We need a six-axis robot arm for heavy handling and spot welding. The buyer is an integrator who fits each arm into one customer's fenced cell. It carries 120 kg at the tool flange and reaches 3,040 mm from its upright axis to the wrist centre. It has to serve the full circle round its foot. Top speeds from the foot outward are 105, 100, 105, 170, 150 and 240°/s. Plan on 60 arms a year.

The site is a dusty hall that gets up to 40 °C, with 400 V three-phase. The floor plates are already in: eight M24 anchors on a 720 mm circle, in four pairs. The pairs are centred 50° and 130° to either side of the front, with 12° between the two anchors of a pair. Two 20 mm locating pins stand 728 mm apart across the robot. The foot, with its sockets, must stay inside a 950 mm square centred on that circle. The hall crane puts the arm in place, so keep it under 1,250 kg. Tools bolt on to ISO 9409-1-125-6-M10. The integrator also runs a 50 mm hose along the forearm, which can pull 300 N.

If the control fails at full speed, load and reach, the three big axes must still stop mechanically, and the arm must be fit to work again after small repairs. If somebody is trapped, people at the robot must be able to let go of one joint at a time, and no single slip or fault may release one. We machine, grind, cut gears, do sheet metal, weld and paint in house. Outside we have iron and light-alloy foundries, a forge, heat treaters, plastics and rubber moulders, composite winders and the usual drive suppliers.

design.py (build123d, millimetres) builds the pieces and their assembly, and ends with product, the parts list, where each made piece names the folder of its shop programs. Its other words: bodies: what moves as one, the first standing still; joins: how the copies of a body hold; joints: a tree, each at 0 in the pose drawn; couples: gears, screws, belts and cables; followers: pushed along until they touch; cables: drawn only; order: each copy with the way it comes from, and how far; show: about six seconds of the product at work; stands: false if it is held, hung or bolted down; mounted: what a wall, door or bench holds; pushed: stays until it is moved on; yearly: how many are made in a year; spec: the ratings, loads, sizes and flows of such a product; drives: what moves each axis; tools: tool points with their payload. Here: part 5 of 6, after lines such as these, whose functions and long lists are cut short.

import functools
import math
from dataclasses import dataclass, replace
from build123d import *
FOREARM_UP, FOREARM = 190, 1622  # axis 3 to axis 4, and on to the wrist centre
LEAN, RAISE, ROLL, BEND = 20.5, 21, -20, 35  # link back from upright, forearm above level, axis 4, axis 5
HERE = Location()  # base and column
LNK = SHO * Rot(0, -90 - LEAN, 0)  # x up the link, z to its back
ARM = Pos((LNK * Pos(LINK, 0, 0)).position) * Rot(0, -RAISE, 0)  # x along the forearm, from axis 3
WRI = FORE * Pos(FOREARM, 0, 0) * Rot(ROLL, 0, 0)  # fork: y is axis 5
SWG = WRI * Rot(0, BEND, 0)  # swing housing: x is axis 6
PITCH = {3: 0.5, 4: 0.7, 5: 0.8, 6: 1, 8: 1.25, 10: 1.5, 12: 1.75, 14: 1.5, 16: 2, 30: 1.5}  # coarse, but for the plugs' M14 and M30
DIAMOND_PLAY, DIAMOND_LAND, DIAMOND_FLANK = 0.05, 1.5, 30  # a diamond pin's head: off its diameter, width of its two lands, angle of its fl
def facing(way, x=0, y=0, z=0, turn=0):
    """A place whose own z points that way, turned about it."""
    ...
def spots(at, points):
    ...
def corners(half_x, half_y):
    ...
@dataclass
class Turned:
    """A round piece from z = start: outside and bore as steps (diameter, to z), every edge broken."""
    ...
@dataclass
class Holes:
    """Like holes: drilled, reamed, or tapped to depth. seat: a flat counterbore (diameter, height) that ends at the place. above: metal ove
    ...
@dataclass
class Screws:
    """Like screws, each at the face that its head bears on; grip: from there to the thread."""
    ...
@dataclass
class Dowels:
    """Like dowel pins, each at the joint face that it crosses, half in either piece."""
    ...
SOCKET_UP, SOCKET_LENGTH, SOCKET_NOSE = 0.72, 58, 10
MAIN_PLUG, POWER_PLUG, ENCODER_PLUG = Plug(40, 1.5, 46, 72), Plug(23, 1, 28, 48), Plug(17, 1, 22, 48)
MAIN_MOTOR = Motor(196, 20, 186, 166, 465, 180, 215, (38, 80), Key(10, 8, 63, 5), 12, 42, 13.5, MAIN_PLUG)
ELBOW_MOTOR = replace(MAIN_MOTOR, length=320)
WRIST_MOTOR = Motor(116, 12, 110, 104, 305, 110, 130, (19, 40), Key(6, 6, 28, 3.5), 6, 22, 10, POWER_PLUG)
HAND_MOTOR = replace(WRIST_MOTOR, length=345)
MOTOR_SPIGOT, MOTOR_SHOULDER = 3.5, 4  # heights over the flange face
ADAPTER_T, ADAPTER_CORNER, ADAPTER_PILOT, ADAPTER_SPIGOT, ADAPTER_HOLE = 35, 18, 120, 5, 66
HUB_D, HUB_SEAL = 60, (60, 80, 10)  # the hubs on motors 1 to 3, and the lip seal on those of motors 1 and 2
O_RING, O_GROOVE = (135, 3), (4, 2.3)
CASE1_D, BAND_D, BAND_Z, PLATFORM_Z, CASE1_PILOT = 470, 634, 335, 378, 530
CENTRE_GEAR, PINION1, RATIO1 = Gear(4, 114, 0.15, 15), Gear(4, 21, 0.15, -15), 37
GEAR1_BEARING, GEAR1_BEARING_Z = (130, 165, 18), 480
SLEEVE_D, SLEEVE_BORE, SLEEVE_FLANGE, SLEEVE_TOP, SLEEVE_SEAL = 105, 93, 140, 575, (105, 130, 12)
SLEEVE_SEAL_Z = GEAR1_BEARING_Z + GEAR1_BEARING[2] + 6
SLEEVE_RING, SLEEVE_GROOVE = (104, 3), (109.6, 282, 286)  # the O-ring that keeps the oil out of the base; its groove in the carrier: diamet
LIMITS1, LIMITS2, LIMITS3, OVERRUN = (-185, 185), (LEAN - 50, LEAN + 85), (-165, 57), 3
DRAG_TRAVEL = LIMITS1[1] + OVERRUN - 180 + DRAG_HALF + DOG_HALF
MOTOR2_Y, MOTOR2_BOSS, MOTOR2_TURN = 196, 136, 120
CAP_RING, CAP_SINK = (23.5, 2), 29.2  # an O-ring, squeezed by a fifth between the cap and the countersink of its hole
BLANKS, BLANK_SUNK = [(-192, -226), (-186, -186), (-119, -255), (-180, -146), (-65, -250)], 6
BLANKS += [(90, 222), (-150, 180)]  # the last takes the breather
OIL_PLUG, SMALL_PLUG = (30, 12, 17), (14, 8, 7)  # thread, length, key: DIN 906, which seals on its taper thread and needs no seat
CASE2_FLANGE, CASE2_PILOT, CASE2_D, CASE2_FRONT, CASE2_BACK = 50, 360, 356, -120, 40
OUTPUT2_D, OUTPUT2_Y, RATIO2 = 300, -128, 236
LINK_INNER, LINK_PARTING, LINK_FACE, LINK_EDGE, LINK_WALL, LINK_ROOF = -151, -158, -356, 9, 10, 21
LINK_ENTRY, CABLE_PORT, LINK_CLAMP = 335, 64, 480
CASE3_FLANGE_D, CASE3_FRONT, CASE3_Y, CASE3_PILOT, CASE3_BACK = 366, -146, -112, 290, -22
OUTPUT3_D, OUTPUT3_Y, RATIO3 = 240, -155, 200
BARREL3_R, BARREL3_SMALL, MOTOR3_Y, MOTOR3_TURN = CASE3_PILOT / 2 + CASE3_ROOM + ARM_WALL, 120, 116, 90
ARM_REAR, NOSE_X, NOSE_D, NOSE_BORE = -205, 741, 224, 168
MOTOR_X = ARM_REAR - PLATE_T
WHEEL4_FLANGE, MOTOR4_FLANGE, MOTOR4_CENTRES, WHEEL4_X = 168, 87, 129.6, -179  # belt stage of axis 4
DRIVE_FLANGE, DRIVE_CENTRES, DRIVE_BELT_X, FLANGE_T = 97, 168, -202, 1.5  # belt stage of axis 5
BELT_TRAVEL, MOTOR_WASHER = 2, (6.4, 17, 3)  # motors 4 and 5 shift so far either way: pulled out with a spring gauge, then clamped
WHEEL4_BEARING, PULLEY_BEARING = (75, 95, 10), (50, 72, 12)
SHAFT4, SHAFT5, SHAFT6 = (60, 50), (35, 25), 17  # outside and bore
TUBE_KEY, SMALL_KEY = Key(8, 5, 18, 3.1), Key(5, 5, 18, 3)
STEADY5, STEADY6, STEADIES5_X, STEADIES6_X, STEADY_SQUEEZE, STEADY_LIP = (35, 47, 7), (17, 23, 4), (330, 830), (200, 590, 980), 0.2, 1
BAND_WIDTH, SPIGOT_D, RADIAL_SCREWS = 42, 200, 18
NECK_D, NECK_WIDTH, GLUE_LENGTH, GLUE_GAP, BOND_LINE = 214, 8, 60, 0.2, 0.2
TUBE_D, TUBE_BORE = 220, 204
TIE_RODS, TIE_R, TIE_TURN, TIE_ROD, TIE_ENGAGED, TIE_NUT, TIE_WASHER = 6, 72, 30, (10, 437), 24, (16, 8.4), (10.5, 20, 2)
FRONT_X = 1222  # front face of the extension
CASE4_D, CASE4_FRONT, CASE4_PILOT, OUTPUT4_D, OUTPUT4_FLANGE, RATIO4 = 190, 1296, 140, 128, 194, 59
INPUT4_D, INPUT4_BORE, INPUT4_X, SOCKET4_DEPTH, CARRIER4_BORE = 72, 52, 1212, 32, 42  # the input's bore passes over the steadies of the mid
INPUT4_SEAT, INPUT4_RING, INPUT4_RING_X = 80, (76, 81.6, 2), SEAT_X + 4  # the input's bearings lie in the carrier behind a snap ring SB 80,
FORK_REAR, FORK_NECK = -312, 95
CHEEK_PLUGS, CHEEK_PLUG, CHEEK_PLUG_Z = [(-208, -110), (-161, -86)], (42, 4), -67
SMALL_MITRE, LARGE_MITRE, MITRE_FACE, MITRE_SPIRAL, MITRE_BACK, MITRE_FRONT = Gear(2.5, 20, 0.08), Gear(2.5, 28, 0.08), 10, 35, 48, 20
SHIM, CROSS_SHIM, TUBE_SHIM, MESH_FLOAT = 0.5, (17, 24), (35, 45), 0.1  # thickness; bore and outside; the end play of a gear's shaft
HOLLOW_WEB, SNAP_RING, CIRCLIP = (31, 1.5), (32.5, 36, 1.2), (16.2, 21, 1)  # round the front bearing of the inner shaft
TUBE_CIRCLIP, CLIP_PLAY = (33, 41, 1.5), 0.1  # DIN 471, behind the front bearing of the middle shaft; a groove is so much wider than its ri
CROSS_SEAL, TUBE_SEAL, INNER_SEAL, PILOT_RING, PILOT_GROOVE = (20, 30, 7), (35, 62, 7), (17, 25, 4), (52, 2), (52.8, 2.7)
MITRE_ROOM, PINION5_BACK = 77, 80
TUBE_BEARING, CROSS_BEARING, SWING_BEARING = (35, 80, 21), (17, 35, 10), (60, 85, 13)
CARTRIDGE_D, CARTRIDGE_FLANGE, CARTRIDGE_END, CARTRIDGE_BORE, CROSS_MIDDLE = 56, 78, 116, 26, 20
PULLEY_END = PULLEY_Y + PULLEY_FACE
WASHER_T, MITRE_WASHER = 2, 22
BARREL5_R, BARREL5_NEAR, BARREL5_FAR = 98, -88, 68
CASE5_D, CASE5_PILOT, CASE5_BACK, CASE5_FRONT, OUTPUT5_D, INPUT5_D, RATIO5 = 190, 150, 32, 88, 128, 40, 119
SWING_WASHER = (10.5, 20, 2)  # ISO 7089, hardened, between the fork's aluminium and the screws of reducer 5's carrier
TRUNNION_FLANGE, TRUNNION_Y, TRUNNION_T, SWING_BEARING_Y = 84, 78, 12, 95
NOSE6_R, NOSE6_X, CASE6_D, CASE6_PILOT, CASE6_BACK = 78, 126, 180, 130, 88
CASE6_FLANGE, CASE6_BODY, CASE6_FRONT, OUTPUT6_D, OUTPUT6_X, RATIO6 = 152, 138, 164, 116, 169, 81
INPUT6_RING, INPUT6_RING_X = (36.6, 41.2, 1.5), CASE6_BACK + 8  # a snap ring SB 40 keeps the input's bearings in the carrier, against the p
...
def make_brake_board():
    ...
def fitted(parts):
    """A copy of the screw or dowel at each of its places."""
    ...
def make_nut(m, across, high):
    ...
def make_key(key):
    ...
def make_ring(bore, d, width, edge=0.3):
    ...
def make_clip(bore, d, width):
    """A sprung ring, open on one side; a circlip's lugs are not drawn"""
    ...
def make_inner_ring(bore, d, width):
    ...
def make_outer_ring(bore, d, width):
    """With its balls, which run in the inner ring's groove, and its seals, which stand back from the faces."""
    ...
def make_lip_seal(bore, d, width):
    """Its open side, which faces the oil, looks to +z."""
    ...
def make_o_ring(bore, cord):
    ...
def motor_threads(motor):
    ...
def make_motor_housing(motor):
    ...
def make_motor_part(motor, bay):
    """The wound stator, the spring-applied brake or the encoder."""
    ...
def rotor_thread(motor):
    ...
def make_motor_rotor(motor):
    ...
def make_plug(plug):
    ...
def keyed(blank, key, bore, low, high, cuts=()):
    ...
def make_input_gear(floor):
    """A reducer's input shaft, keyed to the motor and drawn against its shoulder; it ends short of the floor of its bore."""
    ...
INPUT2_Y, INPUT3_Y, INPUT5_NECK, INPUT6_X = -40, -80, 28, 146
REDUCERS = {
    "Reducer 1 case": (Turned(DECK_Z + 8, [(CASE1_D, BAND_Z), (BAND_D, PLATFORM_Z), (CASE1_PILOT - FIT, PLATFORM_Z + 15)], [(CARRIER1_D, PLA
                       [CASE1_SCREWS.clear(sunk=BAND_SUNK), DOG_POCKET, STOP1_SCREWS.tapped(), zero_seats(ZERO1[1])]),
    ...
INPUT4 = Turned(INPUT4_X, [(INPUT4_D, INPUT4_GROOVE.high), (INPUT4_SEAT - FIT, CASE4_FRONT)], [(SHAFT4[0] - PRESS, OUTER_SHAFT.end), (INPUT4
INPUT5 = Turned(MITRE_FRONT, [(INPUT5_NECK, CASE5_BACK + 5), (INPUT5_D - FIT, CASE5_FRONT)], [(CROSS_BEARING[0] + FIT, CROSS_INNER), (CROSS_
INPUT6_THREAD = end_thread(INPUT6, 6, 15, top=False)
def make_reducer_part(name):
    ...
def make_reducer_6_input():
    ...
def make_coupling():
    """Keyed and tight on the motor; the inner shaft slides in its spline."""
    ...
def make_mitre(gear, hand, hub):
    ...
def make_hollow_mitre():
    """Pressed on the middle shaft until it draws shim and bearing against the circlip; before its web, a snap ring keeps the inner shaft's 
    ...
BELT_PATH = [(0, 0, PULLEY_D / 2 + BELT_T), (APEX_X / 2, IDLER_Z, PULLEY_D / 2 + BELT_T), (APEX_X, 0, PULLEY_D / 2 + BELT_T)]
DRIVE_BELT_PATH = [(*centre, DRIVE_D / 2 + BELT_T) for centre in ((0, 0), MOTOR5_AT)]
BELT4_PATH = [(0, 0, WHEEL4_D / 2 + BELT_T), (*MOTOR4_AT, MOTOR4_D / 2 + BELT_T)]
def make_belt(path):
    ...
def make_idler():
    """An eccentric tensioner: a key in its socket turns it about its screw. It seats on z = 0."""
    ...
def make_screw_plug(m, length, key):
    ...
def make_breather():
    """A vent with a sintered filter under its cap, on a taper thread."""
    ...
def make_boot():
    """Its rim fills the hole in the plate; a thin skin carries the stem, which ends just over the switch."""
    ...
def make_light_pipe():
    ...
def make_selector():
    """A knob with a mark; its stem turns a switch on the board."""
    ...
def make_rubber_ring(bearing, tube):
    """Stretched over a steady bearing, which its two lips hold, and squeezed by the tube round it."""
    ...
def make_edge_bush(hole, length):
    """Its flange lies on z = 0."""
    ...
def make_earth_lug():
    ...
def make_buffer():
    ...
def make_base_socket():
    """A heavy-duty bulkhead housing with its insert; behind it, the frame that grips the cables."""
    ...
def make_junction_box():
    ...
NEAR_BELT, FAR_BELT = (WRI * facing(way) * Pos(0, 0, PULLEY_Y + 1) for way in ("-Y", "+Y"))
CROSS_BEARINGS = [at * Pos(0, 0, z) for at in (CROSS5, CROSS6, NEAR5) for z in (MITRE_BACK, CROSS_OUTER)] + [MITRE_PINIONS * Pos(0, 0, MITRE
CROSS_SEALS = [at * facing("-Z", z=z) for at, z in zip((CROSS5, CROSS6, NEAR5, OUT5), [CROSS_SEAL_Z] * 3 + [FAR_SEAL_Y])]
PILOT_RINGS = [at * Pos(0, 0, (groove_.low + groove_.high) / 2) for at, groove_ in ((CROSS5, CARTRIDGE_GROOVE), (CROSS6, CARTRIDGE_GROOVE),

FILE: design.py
PULLEY_BEARINGS = [AXIS4 * Pos(0, 0, x) for x in (WHEEL4_X, SHAFT_PULLEY.start)]
MOTORS = [(MOTOR1, MAIN_MOTOR), (MOTOR2, MAIN_MOTOR), (MOTOR3, ELBOW_MOTOR), (MOTOR4, WRIST_MOTOR), (MOTOR5, WRIST_MOTOR), (MOTOR6, HAND_MOTOR)]
TUBE_START = NOSE_X + BAND_WIDTH + NECK_WIDTH
STEADIES5, STEADIES6 = ([AXIS4 * Pos(0, 0, x) for x in xs] for xs in (STEADIES5_X, STEADIES6_X))


def at(places, piece):
    return [place * piece for place in places]


if __name__ == "__main__":
    assembly = Compound(children=[
        # base and axis 1
        HERE * make_base(),  # Base-1
        HERE * make_axis_ring(),  # Axis ring-1
        *fitted(RING_SCREWS),  # Ring screw
        RATING_FACE * make_rating_plate(),  # Rating plate-1
        *fitted(RATING_SCREWS),  # Rating plate screw
        BOX_SEAT * Pos(0, 0, (GASKET_SQUEEZED - GASKET_T) / 2) * make_gasket(),  # Gasket-1
        *at(spots(BOX_FACE * Pos(BOARD_AT, 0), BOOTS), make_boot()),  # Button boot
        BOX_FACE * Pos(BOARD_AT, 0) * Pos(*SELECTOR_AT) * make_selector(),  # Selector-1
        *at(spots(BOX_FACE * Pos(BOARD_AT, 0), [(LAMP_X, y) for _, y in BUTTONS]), make_light_pipe()),  # Light pipe
        BOX_FACE * make_connector_plate(),  # Connector plate-1
        GUARD_FACE * make_button_guard(),  # Button guard-1
        *fitted(GUARD_SCREWS),  # Guard screw
        *fitted(CONNECTOR_SCREWS),  # Connector plate screw
        *at(BASE_SOCKETS, make_base_socket()),  # Base socket
        *fitted(SOCKET_SCREWS),  # Socket screw
        *at(spots(BOARD_PLACE * Pos(0, 0, BOARD[2]), corners(BOARD_SCREWS, BOARD_SCREWS)), make_ring(3, STANDOFF_D, SPACER + CONNECTOR_PLATE[2], 0.1)),  # Standoff
        BOARD_PLACE * make_brake_board(),  # Brake board-1
        *fitted(BOARD_BOLTS),  # Board screw
        HERE * make_cable_sleeve(),  # Cable sleeve-1
        *fitted(SLEEVE_SCREWS),  # Sleeve screw
        Pos(0, 0, sum(SLEEVE_GROOVE[1:]) / 2) * make_o_ring(*SLEEVE_RING),  # Sleeve O-ring-1
        DRAG_PLACE * make_drag_stop(),  # Drag stop-1
        *at(LUG1_PLACES, make_stop_lug()),  # Stop lug
        *fitted(LUG1_DOWELS),  # Stop lug dowel
        *at(CRUSH1_PLACES, make_crush_block()),  # Crush block
        *fitted(CRUSH1_SCREWS),  # Crush block screw
        *fitted(LUG1_SCREWS),  # Stop lug screw
        DOG_PLACE * make_stop_dog(),  # Stop dog-1
        *fitted(STOP1_SCREWS),  # Stop screw
        *fitted(CARRIER1_DOWEL),  # Carrier dowel
        *fitted(CARRIER1_SCREWS),  # Carrier screw
        HERE * make_reducer_part("Reducer 1 carrier"),  # Reducer 1 carrier-1
        HERE * make_reducer_part("Reducer 1 case"),  # Reducer 1 case-1
        HERE * make_reducer_part("Reducer 1 input"),  # Reducer 1 input-1
        CENTRE_GEAR_PLACE * make_centre_gear(),  # Centre gear-1
        *fitted(GEAR1_SCREWS),  # Gear screw
        Pos(0, 0, GEAR1_BEARING_Z) * make_inner_ring(*GEAR1_BEARING),  # Gear bearing inner-1
        Pos(0, 0, GEAR1_BEARING_Z) * make_outer_ring(*GEAR1_BEARING),  # Gear bearing outer-1
        # column
        HERE * make_column(),  # Column-1
        *fitted(CASE1_SCREWS),  # Band screw
        facing("-Z", z=SLEEVE_SEAL_Z + SLEEVE_SEAL[2]) * make_lip_seal(*SLEEVE_SEAL),  # Sleeve seal-1
        *at(EYE_PLACES, make_lifting_eye()),  # Lifting eye
        *fitted(EYE_BOLTS),  # Eye screw
        STRAP_PLACE * make_strap(),  # Strap-1
        *fitted(STRAP_SCREW),  # Strap screw
        *at(CAPS, make_filler_cap()),  # Filler cap
        *at([cap * Pos(0, 0, -0.4 * CAP_RING[1]) for cap in CAPS], make_o_ring(*CAP_RING)),  # Cap O-ring
        *fitted(CAP_BOLTS),  # Cap screw
        *at(BLANK_FACES[:-1], make_screw_plug(*OIL_PLUG)),  # Inspection plug
        BLANK_FACES[-1] * make_breather(),  # Breather-1
        *at([CHEEK_PLUG_FACE, THROAT_PLUG_FACE, BELT_PLUG_FACE], make_screw_plug(*OIL_PLUG)),  # Oil plug
        *at(DRAIN_FACES + SWING_PLUG_FACES, make_screw_plug(*SMALL_PLUG)),  # Small plug
        *at(ADAPTERS, make_motor_adapter()),  # Motor adapter
        *at(spots(ADAPTERS[0], [(0, 0, O_GROOVE[1] / 2)]) + spots(ADAPTERS[1], [(0, 0, O_GROOVE[1] / 2)]), make_o_ring(*O_RING)),  # Adapter O-ring
        *at([motor * Pos(0, 0, MOTOR_SHOULDER + 2) for motor in (MOTOR1, MOTOR2)], make_lip_seal(*HUB_SEAL)),  # Hub seal
        *at([MOTOR1, MOTOR2], make_motor_housing(MAIN_MOTOR)),  # Main motor housing
        *at([MOTOR1, MOTOR2], make_motor_part(MAIN_MOTOR, "stator")),  # Main motor stator
        *at([MOTOR1, MOTOR2], make_motor_part(MAIN_MOTOR, "brake")),  # Main motor brake
        *at([MOTOR1, MOTOR2], make_motor_part(MAIN_MOTOR, "encoder")),  # Main motor encoder
        *at([TURN_PINION1, MOTOR2], make_motor_rotor(MAIN_MOTOR)),  # Main motor rotor
        *fitted(MOTOR12_SCREWS),  # Main motor screw
        TURN_PINION1 * make_pinion_1(),  # Pinion 1-1
        PINION1_SCREW.places[0] * Pos(0, 0, -4) * make_ring(13.5, 44, 4),  # Pinion washer-1
        *fitted(PINION1_SCREW),  # Pinion screw
        # axis 2 and link arm
        AXIS2 * make_reducer_part("Reducer 2 case"),  # Reducer 2 case-1
        OUT2 * make_reducer_part("Reducer 2 carrier"),  # Reducer 2 carrier-1
        MOTOR2 * make_input_gear(MOTOR2_Y + ADAPTER_T - INPUT2_Y),  # Reducer 2 input-1
        *fitted(CASE2_SCREWS),  # Reducer 2 screw
        *at(STOP2_PLACES, make_stop_block()),  # Stop block
        *fitted(STOP2_DOWELS),  # Stop block dowel
        *fitted(FLANGE2_SCREWS),  # Flange block screw

        *at(CRUSH2_FACES, make_crush_tube()),  # Crush tube
        *fitted(CRUSH2_SCREWS),  # Crush tube screw
        *at(STRIKER_SEATS, make_striker()),  # Striker
        LNK * make_link_arm(),  # Link arm-1
        *fitted(LINK_DOWELS),  # Link dowel
        *fitted(CUP2_SCREWS),  # Shoulder screw
        *fitted(CUP3_SCREWS),  # Elbow screw
        COVER_FACE * make_link_cover(),  # Link cover-1
        *fitted(COVER_BOLTS),  # Cover screw
        *fitted(COVER_SMALL_BOLTS),  # Small cover screw
        *at(CLAMPS, make_cable_clamp()),  # Cable clamp
        *at(LEAD_CLAMPS, make_lead_clamp()),  # Lead clamp
        *at([place * Pos(0, 0, -CLAMP_GRIP) for place in CLAMP_BOLTS.places], make_ring(*CLAMP_SLEEVE, CLAMP[2], 0.1)),  # Clamp sleeve
        *at([place * Pos(0, 0, -CLAMP_WASHER[2]) for place in CLAMP_BOLTS.places], make_ring(*CLAMP_WASHER, 0.1)),  # Clamp washer
        *fitted(CLAMP_BOLTS),  # Clamp screw
        *at(SLEEVE_ENDS, make_edge_bush(SLEEVE_BORE, 12)),  # Sleeve bush
        LINK_PORT * make_edge_bush(CABLE_PORT - 1, LINK_WALL + 2),  # Port bush-1
        *at(EARTH_LUGS, make_earth_lug()),  # Earth lug
        *fitted(EARTH_SCREWS),  # Earth screw
        # axis 3 and arm housing
        AXIS3 * make_reducer_part("Reducer 3 case"),  # Reducer 3 case-1
        OUT3 * make_reducer_part("Reducer 3 carrier"),  # Reducer 3 carrier-1
        MOTOR3 * make_input_gear(MOTOR3_Y - INPUT3_Y),  # Reducer 3 input-1
        *fitted(INPUT_SCREWS),  # Input screw
        *fitted(CASE3_SCREWS),  # Reducer 3 screw
        ARM * make_arm_housing(),  # Arm housing-1
        MOTOR3 * make_motor_housing(ELBOW_MOTOR),  # Elbow motor housing-1
        MOTOR3 * make_motor_part(ELBOW_MOTOR, "stator"),  # Elbow motor stator-1
        MOTOR3 * make_motor_part(ELBOW_MOTOR, "brake"),  # Elbow motor brake-1
        MOTOR3 * make_motor_part(ELBOW_MOTOR, "encoder"),  # Elbow motor encoder-1
        MOTOR3 * make_motor_rotor(ELBOW_MOTOR),  # Elbow motor rotor-1
        *fitted(MOTOR3_SCREWS),  # Motor 3 screw
        HATCH_FACE * make_hatch(),  # Hatch-1
        *fitted(HATCH_SCREWS),  # Hatch screw
        *at(BUFFER_FACES, make_buffer()),  # Buffer
        *fitted(BUFFER_SCREWS),  # Buffer screw
        FOOT_BAR_FACE * make_foot_bar(),  # Foot bar-1
        HOLDER * make_hose_holder(),  # Hose holder-1
        *fitted(FOOT_BAR_SCREWS),  # Foot bar screw
        *fitted(HOLDER_SCREWS),  # Holder screw
        *fitted(BLANKING_SCREWS),  # Blanking screw
        # wrist drives
        MOTOR_PLATE * make_motor_plate(),  # Motor plate-1
        *fitted(PLATE_DOWEL),  # Plate dowel
        *fitted(PLATE_DIAMOND),  # Plate diamond pin
        *fitted(PLATE_SCREWS),  # Plate screw
        *at([MOTOR4, MOTOR5], make_motor_housing(WRIST_MOTOR)),  # Wrist motor housing
        *at([MOTOR4, MOTOR5], make_motor_part(WRIST_MOTOR, "stator")),  # Wrist motor stator
        *at([MOTOR4, MOTOR5], make_motor_part(WRIST_MOTOR, "brake")),  # Wrist motor brake
        *at([MOTOR4, MOTOR5], make_motor_part(WRIST_MOTOR, "encoder")),  # Wrist motor encoder
        *at([MOTOR4, MOTOR5], make_motor_rotor(WRIST_MOTOR)),  # Wrist motor rotor
        MOTOR6 * make_motor_housing(HAND_MOTOR),  # Hand motor housing-1
        MOTOR6 * make_motor_part(HAND_MOTOR, "stator"),  # Hand motor stator-1
        MOTOR6 * make_motor_part(HAND_MOTOR, "brake"),  # Hand motor brake-1
        MOTOR6 * make_motor_part(HAND_MOTOR, "encoder"),  # Hand motor encoder-1
        TURN_SHAFTS * Pos(0, 0, MOTOR_X) * make_motor_rotor(HAND_MOTOR),  # Hand motor rotor-1
        *fitted(WRIST_MOTOR_SCREWS),  # Wrist motor screw
        *at([place * Pos(0, 0, -MOTOR_WASHER[2]) for place in WRIST_MOTOR_SCREWS.places], make_ring(*MOTOR_WASHER)),  # Motor washer
        *at([place * motor.socket(1) for place, motor in MOTORS[:3]], make_plug(MAIN_PLUG)),  # Main plug
        *at([place * motor.socket(1) for place, motor in MOTORS[3:]], make_plug(POWER_PLUG)),  # Power plug
        *at([place * motor.socket(-1) for place, motor in MOTORS], make_plug(ENCODER_PLUG)),  # Encoder plug
        JUNCTION * make_junction_box(),  # Junction box-1
        *fitted(JUNCTION_SCREWS),  # Junction box screw
        MOTOR4 * make_motor_4_pulley(),  # Motor 4 pulley-1
        AXIS4 * Pos(0, 0, WHEEL4_X + 1) * make_belt(BELT4_PATH),  # Axis 4 belt-1
        MOTOR5 * make_motor_pulley(),  # Motor pulley-1
        AXIS4 * Pos(0, 0, DRIVE_BELT_X) * make_belt(DRIVE_BELT_PATH),  # Drive belt-1
        *fitted(PINION45_SCREWS),  # Wrist pinion screw
        BELT_COVER_FACE * make_belt_cover(),  # Belt cover-1
        *fitted(BELT_COVER_SCREWS),  # Belt cover screw
        TURN_SHAFTS * make_wheel_4(),  # Wheel 4-1
        TURN_SHAFTS * make_shaft_pulley(),  # Shaft pulley-1
        TURN_SHAFTS * make_coupling(),  # Coupling-1
        AXIS4 * Pos(0, 0, WHEEL4_BEARING_X) * make_inner_ring(*WHEEL4_BEARING),  # Wheel 4 bearing inner-1
        AXIS4 * Pos(0, 0, WHEEL4_BEARING_X) * make_outer_ring(*WHEEL4_BEARING),  # Wheel 4 bearing outer-1
        *at(PULLEY_BEARINGS, make_inner_ring(*PULLEY_BEARING)),  # Pulley bearing inner
        *at(PULLEY_BEARINGS, make_outer_ring(*PULLEY_BEARING)),  # Pulley bearing outer
        TURN_SHAFTS * make_outer_shaft(),  # Outer shaft-1
        TURN_SHAFTS * make_middle_shaft(),  # Middle shaft-1
        TURN_SHAFTS * make_inner_shaft(),  # Inner shaft-1
        *at(STEADIES5, make_inner_ring(*STEADY5)),  # Middle steady inner
        *at(STEADIES5, make_outer_ring(*STEADY5)),  # Middle steady outer
        *at(STEADIES5, make_rubber_ring(STEADY5, SHAFT4[1])),  # Middle steady ring
        *at(STEADIES6, make_inner_ring(*STEADY6)),  # Inner steady inner
        *at(STEADIES6, make_outer_ring(*STEADY6)),  # Inner steady outer
        *at(STEADIES6, make_rubber_ring(STEADY6, SHAFT5[1])),  # Inner steady ring
        *at([TURN_SHAFTS * shaft.seat.at for shaft in (OUTER_SHAFT, MIDDLE_SHAFT)], make_key(TUBE_KEY)),  # Tube key
        *at([TURN_SHAFTS * INNER_SHAFT.seat.at] + [place * key.at for place in CROSS_SHAFTS for key in CROSS_SHAFT_CUTS[:2]] + [AXIS6 * CROSS_SHAFT_CUTS[0].at], make_key(SMALL_KEY)),  # Small key
        # extension and axis 4
        *at(END_RINGS, make_end_ring()),  # End ring
        AXIS4 * Pos(0, 0, TUBE_START) * make_ring(TUBE_BORE, TUBE_D, FRONT_X + NOSE_X - 2 * TUBE_START, 1),  # Carbon tube-1
        *fitted(RADIAL_BOLTS),  # Extension screw
        *fitted(EXTENSION_DOWEL),  # Extension dowel
        *at([place * Pos(0, 0, TIE_ROD[1] - TIE_ENGAGED) for place in TIE_SEATS], turned(Turned(-TIE_ROD[1], [(TIE_ROD[0], 0)], edge=0.6))),  # Tie rod
        *at(TIE_FACES, make_ring(*TIE_WASHER, 0.1)),  # Tie washer
        *at([face * Pos(0, 0, TIE_WASHER[2]) for face in TIE_FACES], make_nut(TIE_ROD[0], *TIE_NUT)),  # Tie nut
        *fitted(SEAT_SCREWS),  # Seat screw
        AXIS4 * make_reducer_seat(),  # Reducer seat-1
        AXIS4 * make_reducer_part("Reducer 4 case"),  # Reducer 4 case-1
        OUT4 * make_reducer_part("Reducer 4 carrier"),  # Reducer 4 carrier-1
        TURN_SHAFTS * keyed(INPUT4, TUBE_KEY, SHAFT4[0], INPUT4_X, OUTER_SHAFT.end),  # Reducer 4 input-1
        OUT4 * Pos(0, 0, INPUT4_RING_X) * make_clip(*INPUT4_RING),  # Input 4 snap ring-1
        *fitted(CASE4_SCREWS),  # Reducer 4 screw
        *fitted(OUTPUT4_SCREWS),  # Fork screw
        *fitted(FORK_DOWEL),  # Fork dowel
        # wrist
        WRI * make_wrist_fork(),  # Wrist fork-1
        *fitted(THROAT_BOLTS),  # Throat screw
        *at([WRI * facing("-Z", x, y, CHEEK_PLUG_Z) for x, y in CHEEK_PLUGS], turned(Turned(0, [(CHEEK_PLUG[0] - GLUE_GAP, CHEEK_PLUG[1])]))),  # Cheek plug
        MITRE_PINIONS * Pos(0, 0, PINION5_BACK) * make_inner_ring(*TUBE_BEARING),  # Tube bearing inner-1
        MITRE_PINIONS * Pos(0, 0, PINION5_BACK) * make_outer_ring(*TUBE_BEARING),  # Tube bearing outer-1
        MITRE_PINIONS * make_hollow_mitre(),  # Hollow mitre gear-1
        TURN_CROSS5 * make_mitre(LARGE_MITRE, -1, 36),  # Large mitre gear-1
        *at([MITRE_PINIONS, AXIS6], make_mitre(SMALL_MITRE, 1, 30)),  # Small mitre gear
        *at([TURN_CROSS6, TURN_PIVOT6], make_mitre(SMALL_MITRE, -1, 30)),  # Small left mitre gear
        MITRE_PINIONS * Pos(0, 0, PINION5_BACK - SHIM) * make_ring(*TUBE_SHIM, SHIM, 0.05),  # Tube shim-1
        *at([place * Pos(0, 0, MITRE_BACK - SHIM) for place in (CROSS5, CROSS6, NEAR5, AXIS6, MITRE_PINIONS)], make_ring(*CROSS_SHIM, SHIM, 0.05)),  # Cross shim
        MITRE_PINIONS * Pos(0, 0, MITRE_BACK - SNAP_RING[2]) * make_clip(*SNAP_RING),  # Snap ring-1
        MITRE_PINIONS * Pos(0, 0, CROSS_INNER) * make_clip(*CIRCLIP),  # Circlip-1
        TURN_SHAFTS * Pos(0, 0, TUBE_BEARING_X - TUBE_CIRCLIP[2]) * make_clip(*TUBE_CIRCLIP),  # Tube circlip-1
        AXIS4 * Pos(0, 0, FOREARM + FORK_REAR) * make_lip_seal(*TUBE_SEAL),  # Tube seal-1
        MITRE_PINIONS * facing("-Z", z=TUBE_END + INNER_SEAL[2]) * make_lip_seal(*INNER_SEAL),  # Inner seal-1
        *at(CROSS_SEALS, make_lip_seal(*CROSS_SEAL)),  # Cross seal
        *at(PILOT_RINGS, make_o_ring(*PILOT_RING)),  # Pilot O-ring
        *at([CROSS5, CROSS6], make_cartridge()),  # Cartridge
        *fitted(CARTRIDGE_SCREWS),  # Cartridge screw
        *at(CROSS_SHAFTS, make_cross_shaft()),  # Cross shaft
        *at(CROSS_BEARINGS, make_inner_ring(*CROSS_BEARING)),  # Cross bearing inner
        *at(CROSS_BEARINGS, make_outer_ring(*CROSS_BEARING)),  # Cross bearing outer
        *at([place * Pos(0, 0, -WASHER_T) for place in MITRE_SCREWS.places + PINION45_SCREWS.places], make_ring(6.6, MITRE_WASHER, WASHER_T)),  # End washer
        *fitted(MITRE_SCREWS),  # Mitre screw
        OUT5 * Pos(0, 0, CROSS_OUTER) * make_ring(CROSS_BEARING[0] + 0.2, CROSS_MIDDLE + 2, CROSS_BEARING[2]),  # Spacer sleeve-1
        *at(CROSS_SHAFTS, make_pulley()),  # Pulley
        *at([place * Pos(0, 0, PULLEY_END) for place in CROSS_SHAFTS], make_pulley_washer()),  # Pulley washer
        *fitted(PULLEY_SCREWS),  # Pulley screw
        *at([FAR_BELT, NEAR_BELT], make_belt(BELT_PATH)),  # Belt
        *at(IDLERS, make_idler()),  # Idler
        *fitted(IDLER_SCREWS),  # Idler screw
        NEAR_FACE * make_wrist_cover(),  # Wrist cover-1
        *fitted(NEAR_COVER_BOLTS),  # Wrist cover screw
        FAR_FACE * make_far_cover(),  # Far cover-1
        *fitted(FAR_COVER_BOLTS),  # Far cover screw
        SWG * make_swing_housing(),  # Swing housing-1
        AXIS5 * make_reducer_part("Reducer 5 case"),  # Reducer 5 case-1
        OUT5 * make_reducer_part("Reducer 5 carrier"),  # Reducer 5 carrier-1
        OUT5 * keyed(INPUT5, SMALL_KEY, SHAFT6, INPUT5.start, INPUT5.end),  # Reducer 5 input-1
        *fitted(CASE5_SCREWS),  # Reducer 5 screw
        *at([place * Pos(0, 0, -SWING_WASHER[2]) for place in OUTPUT5_SCREWS.places], make_ring(*SWING_WASHER, 0.1)),  # Swing washer
        *fitted(OUTPUT5_SCREWS),  # Swing screw
        *fitted(SWING_DOWEL),  # Swing dowel
        *fitted(SWING_DIAMOND),  # Swing diamond pin
        NEAR5 * make_trunnion(),  # Trunnion-1
        *fitted(TRUNNION_SCREWS),  # Trunnion screw
        NEAR5 * Pos(0, 0, SWING_BEARING_Y) * make_inner_ring(*SWING_BEARING),  # Swing bearing inner-1
        NEAR5 * Pos(0, 0, SWING_BEARING_Y) * make_outer_ring(*SWING_BEARING),  # Swing bearing outer-1
        LINER_PLACE * make_bearing_liner(),  # Bearing liner-1
        *fitted(LINER_SCREWS),  # Liner screw
        AXIS6 * make_reducer_part("Reducer 6 case"),  # Reducer 6 case-1
        AXIS6 * make_reducer_part("Reducer 6 carrier"),  # Reducer 6 carrier-1
        AXIS6 * make_reducer_6_input(),  # Reducer 6 input-1
        AXIS6 * Pos(0, 0, INPUT6_RING_X) * make_clip(*INPUT6_RING),  # Input 6 snap ring-1
        *fitted(CASE6_SCREWS),  # Reducer 6 screw
        AXIS6 * make_tool_flange(),  # Tool flange-1
        *fitted(FLANGE_DIAMOND),  # Flange dowel
        *fitted(FLANGE_SCREWS),  # Flange screw
    ])


# ================================================================ product
GREY, BLACK, DARK, STEEL = "#9c9e9c paint", "#161616 paint", "#464646 paint", "steel"

MADE = {  # material, finish; the foundry delivers iron stress-relieved and A356 as T6, which is no step of the routes
    "Base": ("ductile iron", BLACK), "Axis ring": ("ductile iron", BLACK), "Column": ("ductile iron", GREY), "Link arm": ("ductile iron", GREY),
    "Arm housing": ("aluminium A356", GREY), "Wrist fork": ("aluminium A356", GREY), "Swing housing": ("aluminium A356", DARK),
    "Cable sleeve": ("steel C45", "blackened steel"), "Centre gear": ("alloy steel 42CrMo4", STEEL), "Pinion 1": ("alloy steel 42CrMo4", STEEL),
    "Motor 4 pulley": ("aluminium 7075-T6", "aluminium"), "Motor pulley": ("aluminium 7075-T6", "aluminium"),
    "Wheel 4": ("steel C45", STEEL), "Shaft pulley": ("steel C45", STEEL),
    "Motor adapter": ("aluminium 6061-T6", BLACK), "Motor plate": ("aluminium 6061-T6", BLACK), "Filler cap": ("aluminium 6061-T6", "#6e1418 paint"),
    "Lifting eye": ("structural steel S355", DARK), "Hose holder": ("aluminium 6061-T6", BLACK), "Foot bar": ("aluminium 6061-T6", DARK),
    "Cable clamp": ("acetal (POM)", "black plastic"), "End ring": ("aluminium 6061-T6", "black anodised"), "Reducer seat": ("aluminium 6061-T6", BLACK),
    "Outer shaft": ("steel C45", STEEL), "Middle shaft": ("steel C45", STEEL), "Inner shaft": ("steel C45", STEEL),
    "Bearing liner": ("steel C45", STEEL), "Strap": ("mild steel S235", BLACK), "Cross shaft": ("alloy steel 42CrMo4", STEEL),
    "Cartridge": ("steel C45", STEEL), "Trunnion": ("alloy steel 42CrMo4", STEEL), "Pulley": ("aluminium 7075-T6", "aluminium"),
    "Pulley washer": ("stainless steel 304", "stainless steel"), "Tool flange": ("alloy steel 42CrMo4", "blackened steel"),
    "Link cover": ("aluminium 5052-H32", BLACK), "Wrist cover": ("aluminium 5052-H32", BLACK), "Far cover": ("aluminium 5052-H32", GREY),
    "Hatch": ("aluminium 5052-H32", BLACK), "Rating plate": ("aluminium 5052-H32", BLACK), "Connector plate": ("mild steel S235", BLACK), "Brake board": ("FR4", "green plastic"),
    "Lead clamp": ("acetal (POM)", "black plastic"), "Gasket": ("foam", "black rubber"),
    "Drag stop": ("alloy steel 42CrMo4", "blackened steel"), "Stop lug": ("steel C45", "blackened steel"), "Stop block": ("steel C45", "blackened steel"),
    "Stop dog": ("alloy steel 42CrMo4", "blackened steel"), "Crush block": ("aluminium 1050-H14", "aluminium"), "Crush tube": ("mild steel S235", "blackened steel"),
    "Striker": ("aluminium 1050-H14", "aluminium"), "Belt cover": ("aluminium 5052-H32", GREY), "Button guard": ("aluminium 5052-H32", BLACK),
}
SCREWS = [value for value in list(globals().values()) if isinstance(value, Screws)]
DOWELS = [value for value in list(globals().values()) if isinstance(value, Dowels)]
SCREW_FINISH = {**{s.name: "stainless steel" for s in (COVER_BOLTS, COVER_SMALL_BOLTS, HATCH_SCREWS, NEAR_COVER_BOLTS, CAP_BOLTS, RATING_SCREWS, SOCKET_SCREWS, BOARD_BOLTS)},
                **{s.name: "zinc steel" for s in (RADIAL_BOLTS, MOTOR12_SCREWS, CASE6_SCREWS, EARTH_SCREWS)}}


def bought(name, grams, finish=STEEL, material="steel", threads=()):
    return {"bought": name, "grams": round(grams), "finish": finish, "material": material, **({"threads": list(threads)} if threads else {})}


def thread(d, pitch, low, high, male):
    return {"male": male, "d": d, "pitch": pitch, "from": [0, 0, high], "to": [0, 0, low]}


def dowel_piece(pins):
    if pins.diamond:
        return bought(f"hardened and ground diamond locating pin {pins.d} p6 x {pins.length}, head {pins.d - DIAMOND_PLAY:g}{f', tapped M{pins.pull}' * bool(pins.pull)}", 0.005 * pins.d**2 * pins.length)
    if pins.pull or pins.hard:
        return bought(f"{'pull dowel ISO 8735' if pins.pull else 'hardened dowel ISO 8734'} {pins.d} x {pins.length}", 0.006 * pins.d**2 * pins.length)
    return {"bought": f"ISO2338 {pins.d}x{pins.length}"}


def plug_piece(name, grams, plug):
    return bought(name, grams, BLACK, "zinc", [thread(plug.thread, plug.pitch, 0, SOCKET_NOSE + 2, False)])


def screw_plug(name, grams, plug, finish="blackened steel"):
    return bought(f"{name} M{plug[0]} x {PITCH[plug[0]]}, coated with thread sealant", grams, finish, threads=[thread(plug[0], PITCH[plug[0]], -plug[1], 0, True)])


def motor_pieces(name, motor, rating, brake, kg):
    unit = f"servo motor {rating}, to 4000 rpm, 400 V, with 24 V holding brake of {brake} Nm, absolute encoder and thermistor"
    return {f"{name} housing": bought(unit, 200 * kg, BLACK, "aluminium", motor_threads(motor)), f"{name} stator": bought(unit, 450 * kg, "copper"),
            f"{name} rotor": bought(unit, 260 * kg, threads=rotor_thread(motor).threads()), f"{name} brake": bought(unit, 80 * kg, "zinc steel"),
            f"{name} encoder": bought(unit, 10 * kg, "aluminium", "aluminium")}


def reducer_pieces(axis, unit, kg, finish):
    # a greased and sealed catalogue gear with grease ports of its own, whose flanges are made to order; its mass is an estimate, and its joint faces take flange sealant
    threads = lambda part: [t for holes in REDUCERS.get(f"Reducer {axis} {part}", (0, []))[1] if isinstance(holes, Holes) for t in holes.threads()]
    return {f"Reducer {axis} case": bought(unit, 400 * kg, finish, threads=threads("case")), f"Reducer {axis} carrier": bought(unit, 570 * kg, "blackened steel", threads=threads("carrier")),
            f"Reducer {axis} input": bought(unit, 30 * kg, threads=INPUT6_THREAD.threads() if axis == 6 else threads("input"))}


def bearing_pieces(name, code, size, grams):
    unit = f"sealed ball bearing {code}-2RS, {size[0]} x {size[1]} x {size[2]}"
    return {f"{name} inner": bought(unit, 0.35 * grams), f"{name} outer": bought(unit, 0.65 * grams)}


PIECES = {
    **{name: {"folder": name.lower().replace(" ", "_"), "material": material, "finish": finish} for name, (material, finish) in MADE.items()},
    # black cap screws are class 12.9, other steel screws 10.9; all but the earth screws are set with threadlocker, which also seals the through holes
    **{s.name: {"bought": f"{s.standard} M{s.m}x{s.length}", "finish": SCREW_FINISH.get(s.name, "blackened steel")} for s in SCREWS},
    **{d.name: dowel_piece(d) for d in DOWELS},
    **motor_pieces("Main motor", MAIN_MOTOR, "9.4 kW, 45 Nm rated at 2000 rpm, 60 Nm at standstill, 110 Nm peak, 1.5 Nm/A", 85, 42),
    **motor_pieces("Elbow motor", ELBOW_MOTOR, "6.3 kW, 30 Nm rated at 2000 rpm, 40 Nm at standstill, 72 Nm peak, 1.5 Nm/A", 43, 28),
    **motor_pieces("Wrist motor", WRIST_MOTOR, "2.4 kW, 10 Nm rated, 13 Nm at standstill, 25 Nm peak, 1.6 Nm/A", 13, 9),
    **motor_pieces("Hand motor", HAND_MOTOR, "2 kW, 10 Nm rated, 13 Nm at standstill, 25 Nm peak, 1.6 Nm/A", 13, 10),
    **reducer_pieces(1, f"hollow cycloidal reducer {RATIO1}:1, 4900 Nm, with main bearings", 110, BLACK),
    **reducer_pieces(2, f"two-stage cycloidal reducer {RATIO2}:1, 9000 Nm, with main bearings", 105, "#4c4c4c paint"),
    **reducer_pieces(3, f"two-stage cycloidal reducer {RATIO3}:1, 4900 Nm, with main bearings", 52, BLACK),
    **reducer_pieces(4, f"hollow cycloidal reducer {RATIO4}:1, 1000 Nm, with main bearings", 12.5, BLACK),
    **reducer_pieces(5, f"cycloidal reducer {RATIO5}:1, 900 Nm, with main bearings", 9, DARK),
    **reducer_pieces(6, f"cycloidal reducer {RATIO6}:1, 500 Nm, with main bearings", 9, DARK),
    **bearing_pieces("Gear bearing", 6826, GEAR1_BEARING, 940), **bearing_pieces("Wheel 4 bearing", 6815, WHEEL4_BEARING, 150),
    **bearing_pieces("Pulley bearing", 6910, PULLEY_BEARING, 130), **bearing_pieces("Tube bearing", 6307, TUBE_BEARING, 460),
    **bearing_pieces("Swing bearing", 6912, SWING_BEARING, 190), **bearing_pieces("Cross bearing", 6003, CROSS_BEARING, 40),
    **bearing_pieces("Middle steady", 6807, STEADY5, 30), **bearing_pieces("Inner steady", 6703, STEADY6, 4),
    "Middle steady ring": bought("lipped rubber bearing ring 46.8 x 50.2 x 9, 90 Shore A", 2, "black rubber", "rubber NBR"),
    "Inner steady ring": bought("lipped rubber bearing ring 22.8 x 25.2 x 6, 90 Shore A", 1, "black rubber", "rubber NBR"),
    "Sleeve O-ring": {"bought": f"ORING {SLEEVE_RING[0]}x{SLEEVE_RING[1]}", "material": "rubber FKM"},
    "Tie rod": {"bought": f"ROD M{TIE_ROD[0]}x{TIE_ROD[1]} class 10.9"}, "Tie nut": {"bought": f"ISO4032 M{TIE_ROD[0]}x{PITCH[TIE_ROD[0]]} class 10"},
    "Tie washer": {"bought": f"ISO7089 M{TIE_ROD[0]}"},
    "Swing washer": {"bought": f"ISO7089 M{OUTPUT5_SCREWS.m} class 380 HV", "finish": "blackened steel"},
    "Motor washer": bought("washer DIN 7349 6.4 x 17 x 3", 4, "blackened steel"),
    "Sleeve seal": bought("lip seal 105 x 130 x 12", 60, "black rubber", "rubber FKM"), "Hub seal": bought("lip seal 60 x 80 x 10", 25, "black rubber", "rubber FKM"),
    "Adapter O-ring": {"bought": f"ORING {O_RING[0]}x{O_RING[1]}", "material": "rubber FKM"}, "Cap O-ring": {"bought": f"ORING {CAP_RING[0]}x{CAP_RING[1]}", "material": "rubber FKM"},
    "Hollow mitre gear": bought("hardened and lapped spiral mitre gear, module 2.5, 28 teeth, right hand, bored to order", 480),
    "Large mitre gear": bought("hardened and lapped spiral mitre gear, module 2.5, 28 teeth, left hand, bore 17", 330),
    "Small mitre gear": bought("hardened and lapped spiral mitre gear, module 2.5, 20 teeth, right hand, bore 17", 150),
    "Small left mitre gear": bought("hardened and lapped spiral mitre gear, module 2.5, 20 teeth, left hand, bore 17", 150),
    "Tube shim": bought("shim DIN 988 35 x 45 x 0.5, or as measured", 2), "Cross shim": bought("shim DIN 988 17 x 24 x 0.5, or as measured", 1),
    "Snap ring": bought("snap ring SB 35 for bores", 2, material="spring steel"), "Circlip": bought("circlip DIN 471 17 x 1", 1, material="spring steel"),
    "Input 4 snap ring": bought("snap ring SB 80 for bores", 10, material="spring steel"), "Input 6 snap ring": bought("snap ring SB 40 for bores", 3, material="spring steel"),
    "Tube circlip": bought("circlip DIN 471 35 x 1.5", 4, material="spring steel"),
    "Tube seal": bought("lip seal 35 x 62 x 7", 20, "black rubber", "rubber FKM"), "Inner seal": bought("lip seal 17 x 25 x 4", 2, "black rubber", "rubber FKM"),
    "Cross seal": bought("lip seal 20 x 30 x 7", 5, "black rubber", "rubber FKM"), "Pilot O-ring": {"bought": f"ORING {PILOT_RING[0]}x{PILOT_RING[1]}", "material": "rubber FKM"},
    "Belt": bought("grease-proof toothed belt 600-8M-20", 68, "black rubber", "rubber HNBR"), "Axis 4 belt": bought("toothed belt 656-8M-20", 74, "black rubber", "rubber HNBR"),
    "Drive belt": bought("toothed belt 624-8M-20", 70, "black rubber", "rubber HNBR"), "Spacer sleeve": bought("spacer sleeve 17.2 x 22 x 10", 12),
    "Clamp sleeve": bought("spacer sleeve 6.4 x 9 x 22", 5, "zinc steel"), "Clamp washer": {"bought": "ISO7089 M6", "finish": "zinc steel"},
    "Sleeve bush": bought("rubber edge trim, cut to length for a 93 hole", 25, "black rubber", "rubber NBR"), "Port bush": bought("rubber edge trim, cut to length for a 63 hole", 16, "black rubber", "rubber NBR"),
    "Earth lug": bought("ring terminal M6 for 6 mm2 earth wire", 3, "zinc steel", "copper"),
    "Idler": bought("eccentric belt tensioner for M10, with a pulley of 24 teeth 8M on sealed bearings", 300),
    "Coupling": bought("splined motor coupling, keyed bore 19, spline of module 1 and 15 teeth", 250), "Tube key": bought("parallel key DIN 6885 8 x 5 x 18", 5), "Small key": bought("parallel key DIN 6885 5 x 5 x 18", 3),
    "End washer": bought("washer DIN 440 6.6 x 22 x 2", 5), "Pinion washer": bought("washer DIN 440 13.5 x 44 x 4", 43),
    "Carbon tube": bought("filament-wound carbon-epoxy tube 220 x 204 with an inner ply of glass, cut to length", 3160, "#141414 plastic", "carbon fibre"),
    "Buffer": bought("polyurethane buffer pad on a steel back, 66 x 30 x 14", 60, "#5a1216 plastic", "polyurethane"),
    "Oil plug": screw_plug("screw plug DIN 906", 50, OIL_PLUG), "Inspection plug": screw_plug("screw plug DIN 906", 50, OIL_PLUG), "Small plug": screw_plug("screw plug DIN 906", 7, SMALL_PLUG),
    "Breather": screw_plug("gearbox breather with filter,", 140, OIL_PLUG, "zinc steel"), "Cheek plug": bought("core plug 42 x 4", 20, "zinc steel"),
    "Main plug": plug_piece("keyed M40 motor plug, 75 A, with brake contacts", 380, MAIN_PLUG), "Power plug": plug_piece("keyed M23 motor plug, 30 A, with brake contacts", 110, POWER_PLUG),
    "Encoder plug": plug_piece("keyed M17 encoder plug", 55, ENCODER_PLUG),
    "Base socket": bought("sealed heavy-duty bulkhead socket size 24B with modular insert, 80 A, and strain-relief frame", 520, "#606060 paint", "aluminium"),
    "Selector": bought("sealed seven-way selector knob with a knurled press-in bush, for a 10 hole", 17, "black anodised", "aluminium"),
    "Button boot": bought("silicone push-button boot with stem, for an 8 hole", 1, "black rubber", "silicone"), "Light pipe": bought("light pipe 4.9 x 12", 1, "clear", "PC"),
    "Junction box": bought("die-cast junction box 140 x 104 x 62 with terminal strips and twelve cable glands", 900, BLACK, "aluminium"),
    "Standoff": {"bought": f"STANDOFF M3x{SPACER + CONNECTOR_PLATE[2]}"},
}


def copies(name, *numbers):
    return [f"{name}-{n}" for n in numbers or (1,)]


def names(parts, first=0, last=None):
    """The copies of a pattern of screws or dowels."""
    return [f"{parts.name}-{k + 1}" for k in range(len(parts.places))][first:last]


def ones(*pieces):
    return [f"{piece}-1" for piece in pieces]


def motor_case(name, n=1):
    return [f"{name} {part}-{n}" for part in ("housing", "stator", "brake", "encoder")]


def plugs(*numbers):
    return [f"Main plug-{n}" if n <= 3 else f"Power plug-{n - 3}" for n in numbers] + copies("Encoder plug", *numbers)


def every(name, places):
    return copies(name, *range(1, len(places) + 1))


def earth(*numbers):
    return copies("Earth lug", *numbers) + copies("Earth screw", *numbers)


def cross_shaft(n):
    """What turns with cross shaft n."""
    return [f"{piece}-{n}" for piece in ("Cross shaft", "Pulley", "Pulley washer", "Pulley screw", "Mitre screw", "End washer")] + copies("Small key", 2 * n, 2 * n + 1)


def clamp_fixings(first, last):
    return [f"Clamp {piece}-{n}" for piece in ("sleeve", "washer", "screw") for n in range(first, last + 1)]


BODIES = {
    "base": ones("Base"),
    "column": [*ones("Column", "Reducer 1 case", "Gear bearing outer", "Sleeve seal", "Breather", "Strap", "Strap screw", "Stop dog", "Oil plug", "Reducer 2 case", "Cable clamp"), *motor_case("Main motor"), *motor_case("Main motor", 2),
               *plugs(1, 2), *copies("Filler cap", 1, 2), *copies("Cap O-ring", 1, 2), *copies("Motor adapter", 1, 2), *copies("Adapter O-ring", 1, 2), *copies("Hub seal", 1, 2), *every("Inspection plug", BLANKS[:-1]),
               *copies("Lifting eye", 1, 2), *every("Small plug", DRAIN_FACES), *copies("Stop block", 1, 2), *names(STOP2_DOWELS), *names(FLANGE2_SCREWS), *names(STOP1_SCREWS),
               *names(CASE1_SCREWS), *names(EYE_BOLTS), *names(CAP_BOLTS), *names(MOTOR12_SCREWS), *names(CASE2_SCREWS), *copies("Lead clamp", 1, 2), *clamp_fixings(1, 6), *earth(2, 3)],
    "drag stop": ones("Drag stop"),
    "link": [*ones("Link arm", "Link cover", "Reducer 2 carrier", "Reducer 3 carrier"), *copies("Cable clamp", 2, 3), *names(LINK_DOWELS), *names(CUP2_SCREWS), *names(CUP3_SCREWS),
             *names(COVER_BOLTS), *names(COVER_SMALL_BOLTS), *clamp_fixings(7, 10), "Port bush-1", *earth(4), *copies("Crush tube", 1, 2), *names(CRUSH2_SCREWS), *copies("Striker", 1, 2)],
    "arm": [*ones("Arm housing", "Reducer 3 case", "Hatch", "Belt cover", "Foot bar", "Hose holder", "Motor plate", "Junction box", "Wheel 4 bearing outer", "Carbon tube", "Reducer seat", "Reducer 4 case", "Drive belt", "Axis 4 belt"),
            "Cable clamp-4", *clamp_fixings(11, 12), *earth(5), *every("Motor washer", WRIST_MOTOR_SCREWS.places),
            *every("Tie rod", TIE_FACES), *every("Tie washer", TIE_FACES), *every("Tie nut", TIE_FACES),
            "Pulley bearing outer-2", "Oil plug-3", *copies("Buffer", 1, 2), *copies("End ring", 1, 2), *plugs(3, 4, 5, 6),
            *motor_case("Elbow motor"), *motor_case("Wrist motor"), *motor_case("Wrist motor", 2), *motor_case("Hand motor"),
            *[name for parts in (CASE3_SCREWS, MOTOR3_SCREWS, HATCH_SCREWS, BUFFER_SCREWS, FOOT_BAR_SCREWS, HOLDER_SCREWS, BLANKING_SCREWS, PLATE_DOWEL, PLATE_DIAMOND, PLATE_SCREWS, WRIST_MOTOR_SCREWS, JUNCTION_SCREWS,
                                 RADIAL_BOLTS, EXTENSION_DOWEL, SEAT_SCREWS, CASE4_SCREWS, BELT_COVER_SCREWS) for name in names(parts)]],
    "fork": [*ones("Wrist fork", "Reducer 4 carrier", "Reducer 5 carrier", "Tube bearing outer", "Swing bearing outer", "Bearing liner", "Wrist cover", "Far cover"), "Oil plug-2",
             "Input 4 snap ring-1", *every("Swing washer", OUTPUT5_SCREWS.places),
             *[name for piece in ("Cheek plug", "Cartridge", "Belt", "Idler") for name in copies(piece, 1, 2)], *copies("Cross bearing outer", 1, 2, 3, 4), "Tube seal-1", *copies("Cross seal", 1, 2, 4), *copies("Pilot O-ring", 1, 2),
             *[name for parts in (OUTPUT4_SCREWS, FORK_DOWEL, CARTRIDGE_SCREWS, IDLER_SCREWS, NEAR_COVER_BOLTS, FAR_COVER_BOLTS, OUTPUT5_SCREWS, SWING_DOWEL, SWING_DIAMOND, LINER_SCREWS, THROAT_BOLTS) for name in names(parts)]],
    "swing": [*ones("Swing housing", "Reducer 5 case", "Reducer 6 case", "Trunnion", "Swing bearing inner"), *copies("Cross bearing outer", 5, 6), "Cross seal-3", "Pilot O-ring-3", *copies("Small plug", 4, 5),
              *names(CASE5_SCREWS), *names(CASE6_SCREWS), *names(TRUNNION_SCREWS)],
    "flange": [*ones("Tool flange", "Reducer 6 carrier", "Input 6 snap ring"), *names(FLANGE_DIAMOND), *names(FLANGE_SCREWS)],
    "centre gear": [*ones("Reducer 1 input", "Centre gear", "Gear bearing inner"), *names(GEAR1_SCREWS)],
    "rotor 1": ones("Main motor rotor", "Pinion 1", "Pinion washer", "Pinion screw"),
    "rotor 2": ["Main motor rotor-2", "Reducer 2 input-1", "Input screw-1"],
    "rotor 3": ["Elbow motor rotor-1", "Reducer 3 input-1", "Input screw-2"],
    "rotor 4": ["Wrist motor rotor-1", "Motor 4 pulley-1", "End washer-7", "Wrist pinion screw-1"],
    "rotor 5": ["Wrist motor rotor-2", "Motor pulley-1", "End washer-8", "Wrist pinion screw-2"],
    "outer shaft": [*ones("Outer shaft", "Wheel 4", "Wheel 4 bearing inner", "Pulley bearing outer", "Reducer 4 input", "Tube key"),
                    *every("Middle steady outer", STEADIES5), *every("Middle steady ring", STEADIES5)],
    "middle shaft": [*ones("Middle shaft", "Shaft pulley", "Hollow mitre gear", "Tube bearing inner", "Tube circlip", "Tube shim", "Snap ring", "Inner seal"), *copies("Pulley bearing inner", 1, 2), "Tube key-2", "Cross bearing outer-7",
                     *every("Middle steady inner", STEADIES5), *every("Inner steady outer", STEADIES6), *every("Inner steady ring", STEADIES6)],
    "inner shaft": [*ones("Inner shaft", "Hand motor rotor", "Coupling", "Small mitre gear", "Small key", "Circlip"), *every("Inner steady inner", STEADIES6), "Cross bearing inner-7", "Cross shim-5",
                    "End washer-6", "Mitre screw-6"],
    "cross shaft 5": [*cross_shaft(1), "Large mitre gear-1", "Cross shim-1", *copies("Cross bearing inner", 1, 2)],
    "cross shaft 6": [*cross_shaft(2), "Small left mitre gear-1", "Cross shim-2", *copies("Cross bearing inner", 3, 4)],
    "pivot shaft 6": [*cross_shaft(3), "Small left mitre gear-2", "Cross shim-3", *copies("Cross bearing inner", 5, 6)],
    "input 5": [*cross_shaft(4), "Reducer 5 input-1", "Spacer sleeve-1"],
    "input 6": ["Reducer 6 input-1", "Small mitre gear-2", "Cross shim-4", "Small key-10", "End washer-5", "Mitre screw-5"],
}


def point(place):
    return [round(v, 4) for v in place.position]


def way(place, sign=1):
    """The direction of a place's z."""
    return [round(sign * v, 7) for v in (place * Pos(0, 0, 1)).position - place.position]


def hinge(name, on, moves, place, span=None):
    return {"name": name, "type": "hinge", "on": on, "moves": moves, "at": point(place), "axis": way(place), **({"range": span} if span else {})}


JOINTS = [  # the ranges are the controller's; axes 1 to 3 meet their stops just beyond them, and the robot works inside a fenced cell
    hinge("a1", "base", "column", Pos(0, 0, BAND_Z), list(LIMITS1)),
    hinge("drag stop", "base", "drag stop", DRAG_PLACE, [-round(DRAG_TRAVEL, 1), round(DRAG_TRAVEL, 1)]),
    hinge("a2", "column", "link", AXIS2 * Pos(0, 0, -CASE2_FLANGE), list(LIMITS2)),
    hinge("a3", "link", "arm", AXIS3 * Pos(0, 0, CASE3_Y), list(LIMITS3)),
    hinge("a4", "arm", "fork", AXIS4 * Pos(0, 0, CASE4_FRONT - 30), [-350 - ROLL, 350 - ROLL]),
    hinge("a5", "fork", "swing", OUT5 * Pos(0, 0, BARREL5_FAR), [-120 - BEND, 120 - BEND]),
    hinge("a6", "swing", "flange", AXIS6 * Pos(0, 0, CASE6_FLANGE), [-350, 350]),
    hinge("centre gear", "column", "centre gear", Pos(0, 0, GEAR1_BEARING_Z)),
    *[hinge(f"rotor {n}", on, f"rotor {n}", place) for n, on, place in ((1, "column", MOTOR1), (2, "column", MOTOR2), (3, "arm", MOTOR3), (4, "arm", MOTOR4), (5, "arm", MOTOR5))],
    hinge("outer shaft", "arm", "outer shaft", AXIS4 * Pos(0, 0, WHEEL4_BEARING_X)),
    hinge("middle shaft", "fork", "middle shaft", AXIS4 * Pos(0, 0, APEX - PINION5_BACK - 10)),
    hinge("inner shaft", "fork", "inner shaft", AXIS4 * Pos(0, 0, APEX - MITRE_BACK - 5)),  # borne by the middle shaft, and at the rear by motor 6 on the arm
    hinge("cross shaft 5", "fork", "cross shaft 5", CROSS5 * Pos(0, 0, CROSS_OUTER)),
    hinge("cross shaft 6", "fork", "cross shaft 6", CROSS6 * Pos(0, 0, CROSS_OUTER)),
    hinge("input 5", "fork", "input 5", OUT5 * Pos(0, 0, BARREL5_FAR)),
    hinge("pivot shaft 6", "swing", "pivot shaft 6", NEAR5 * Pos(0, 0, CROSS_OUTER)),
    hinge("input 6", "swing", "input 6", AXIS6 * Pos(0, 0, NOSE6_X)),
]


# a5 also drags shaft 6 round, and a4 both inner shafts; the controller corrects this, and each couple holds for its own axis alone
def reduced(follows, axis, ratio):
    return {"follows": follows, "drive": f"a{axis}", "ratio": ratio, "between": ones(f"Reducer {axis} input", f"Reducer {axis} {'case' if axis == 5 else 'carrier'}"), "unit": True}


def geared_to(follows, drive, ratio, *between):
    return {"follows": follows, "drive": drive, "ratio": ratio, "between": list(between)}


COUPLES = [
    reduced("centre gear", 1, RATIO1), geared_to("rotor 1", "centre gear", CENTRE_GEAR.teeth / PINION1.teeth, "Pinion 1-1", "Centre gear-1"),
    reduced("rotor 2", 2, -RATIO2), reduced("rotor 3", 3, -RATIO3),
    reduced("outer shaft", 4, -RATIO4), {"follows": "rotor 4", "drive": "outer shaft", "between": ones("Motor 4 pulley", "Wheel 4"), "belt": "Axis 4 belt-1"},
    reduced("input 5", 5, RATIO5), {"follows": "cross shaft 5", "drive": "input 5", "between": ["Pulley-1", "Pulley-4"], "belt": "Belt-1"},
    geared_to("middle shaft", "cross shaft 5", 1, "Hollow mitre gear-1", "Large mitre gear-1"), {"follows": "rotor 5", "drive": "middle shaft", "between": ones("Motor pulley", "Shaft pulley"), "belt": "Drive belt-1"},
    reduced("input 6", 6, RATIO6), geared_to("pivot shaft 6", "input 6", -1, "Small left mitre gear-2", "Small mitre gear-2"),
    {"follows": "cross shaft 6", "drive": "pivot shaft 6", "between": ["Pulley-2", "Pulley-3"], "belt": "Belt-2"},
    geared_to("inner shaft", "cross shaft 6", 1, "Small mitre gear-1", "Small left mitre gear-1"),
]

# rated: the motor's torque through the gearing at 85%, or the reducer's rating if that is less
DRIVES = [
    {"joint": "a1", "by": ones("Main motor stator", "Main motor rotor"), "rated": 4900, "peak": 12000, "speed": 105, "brake": True},
    {"joint": "a2", "by": ["Main motor stator-2", "Main motor rotor-2"], "rated": 9000, "peak": 22000, "speed": 100, "brake": True},
    {"joint": "a3", "by": ones("Elbow motor stator", "Elbow motor rotor"), "rated": 4900, "peak": 12000, "speed": 105, "brake": True},
    {"joint": "a4", "by": ones("Wrist motor stator", "Wrist motor rotor"), "rated": 1000, "peak": 2400, "speed": 170, "brake": True},
    {"joint": "a5", "by": ["Wrist motor stator-2", "Wrist motor rotor-2"], "rated": 900, "peak": 2200, "speed": 150, "brake": True, "with": "a4"},
    {"joint": "a6", "by": ones("Hand motor stator", "Hand motor rotor"), "rated": 500, "peak": 1250, "speed": 240, "brake": True, "with": "a4"},  # and with a5
]


def pressed(*pairs_):
    return [[a if a[-1].isdigit() and "-" in a else a + "-1", b if b[-1].isdigit() and "-" in b else b + "-1", "press"] for a, b in pairs_]
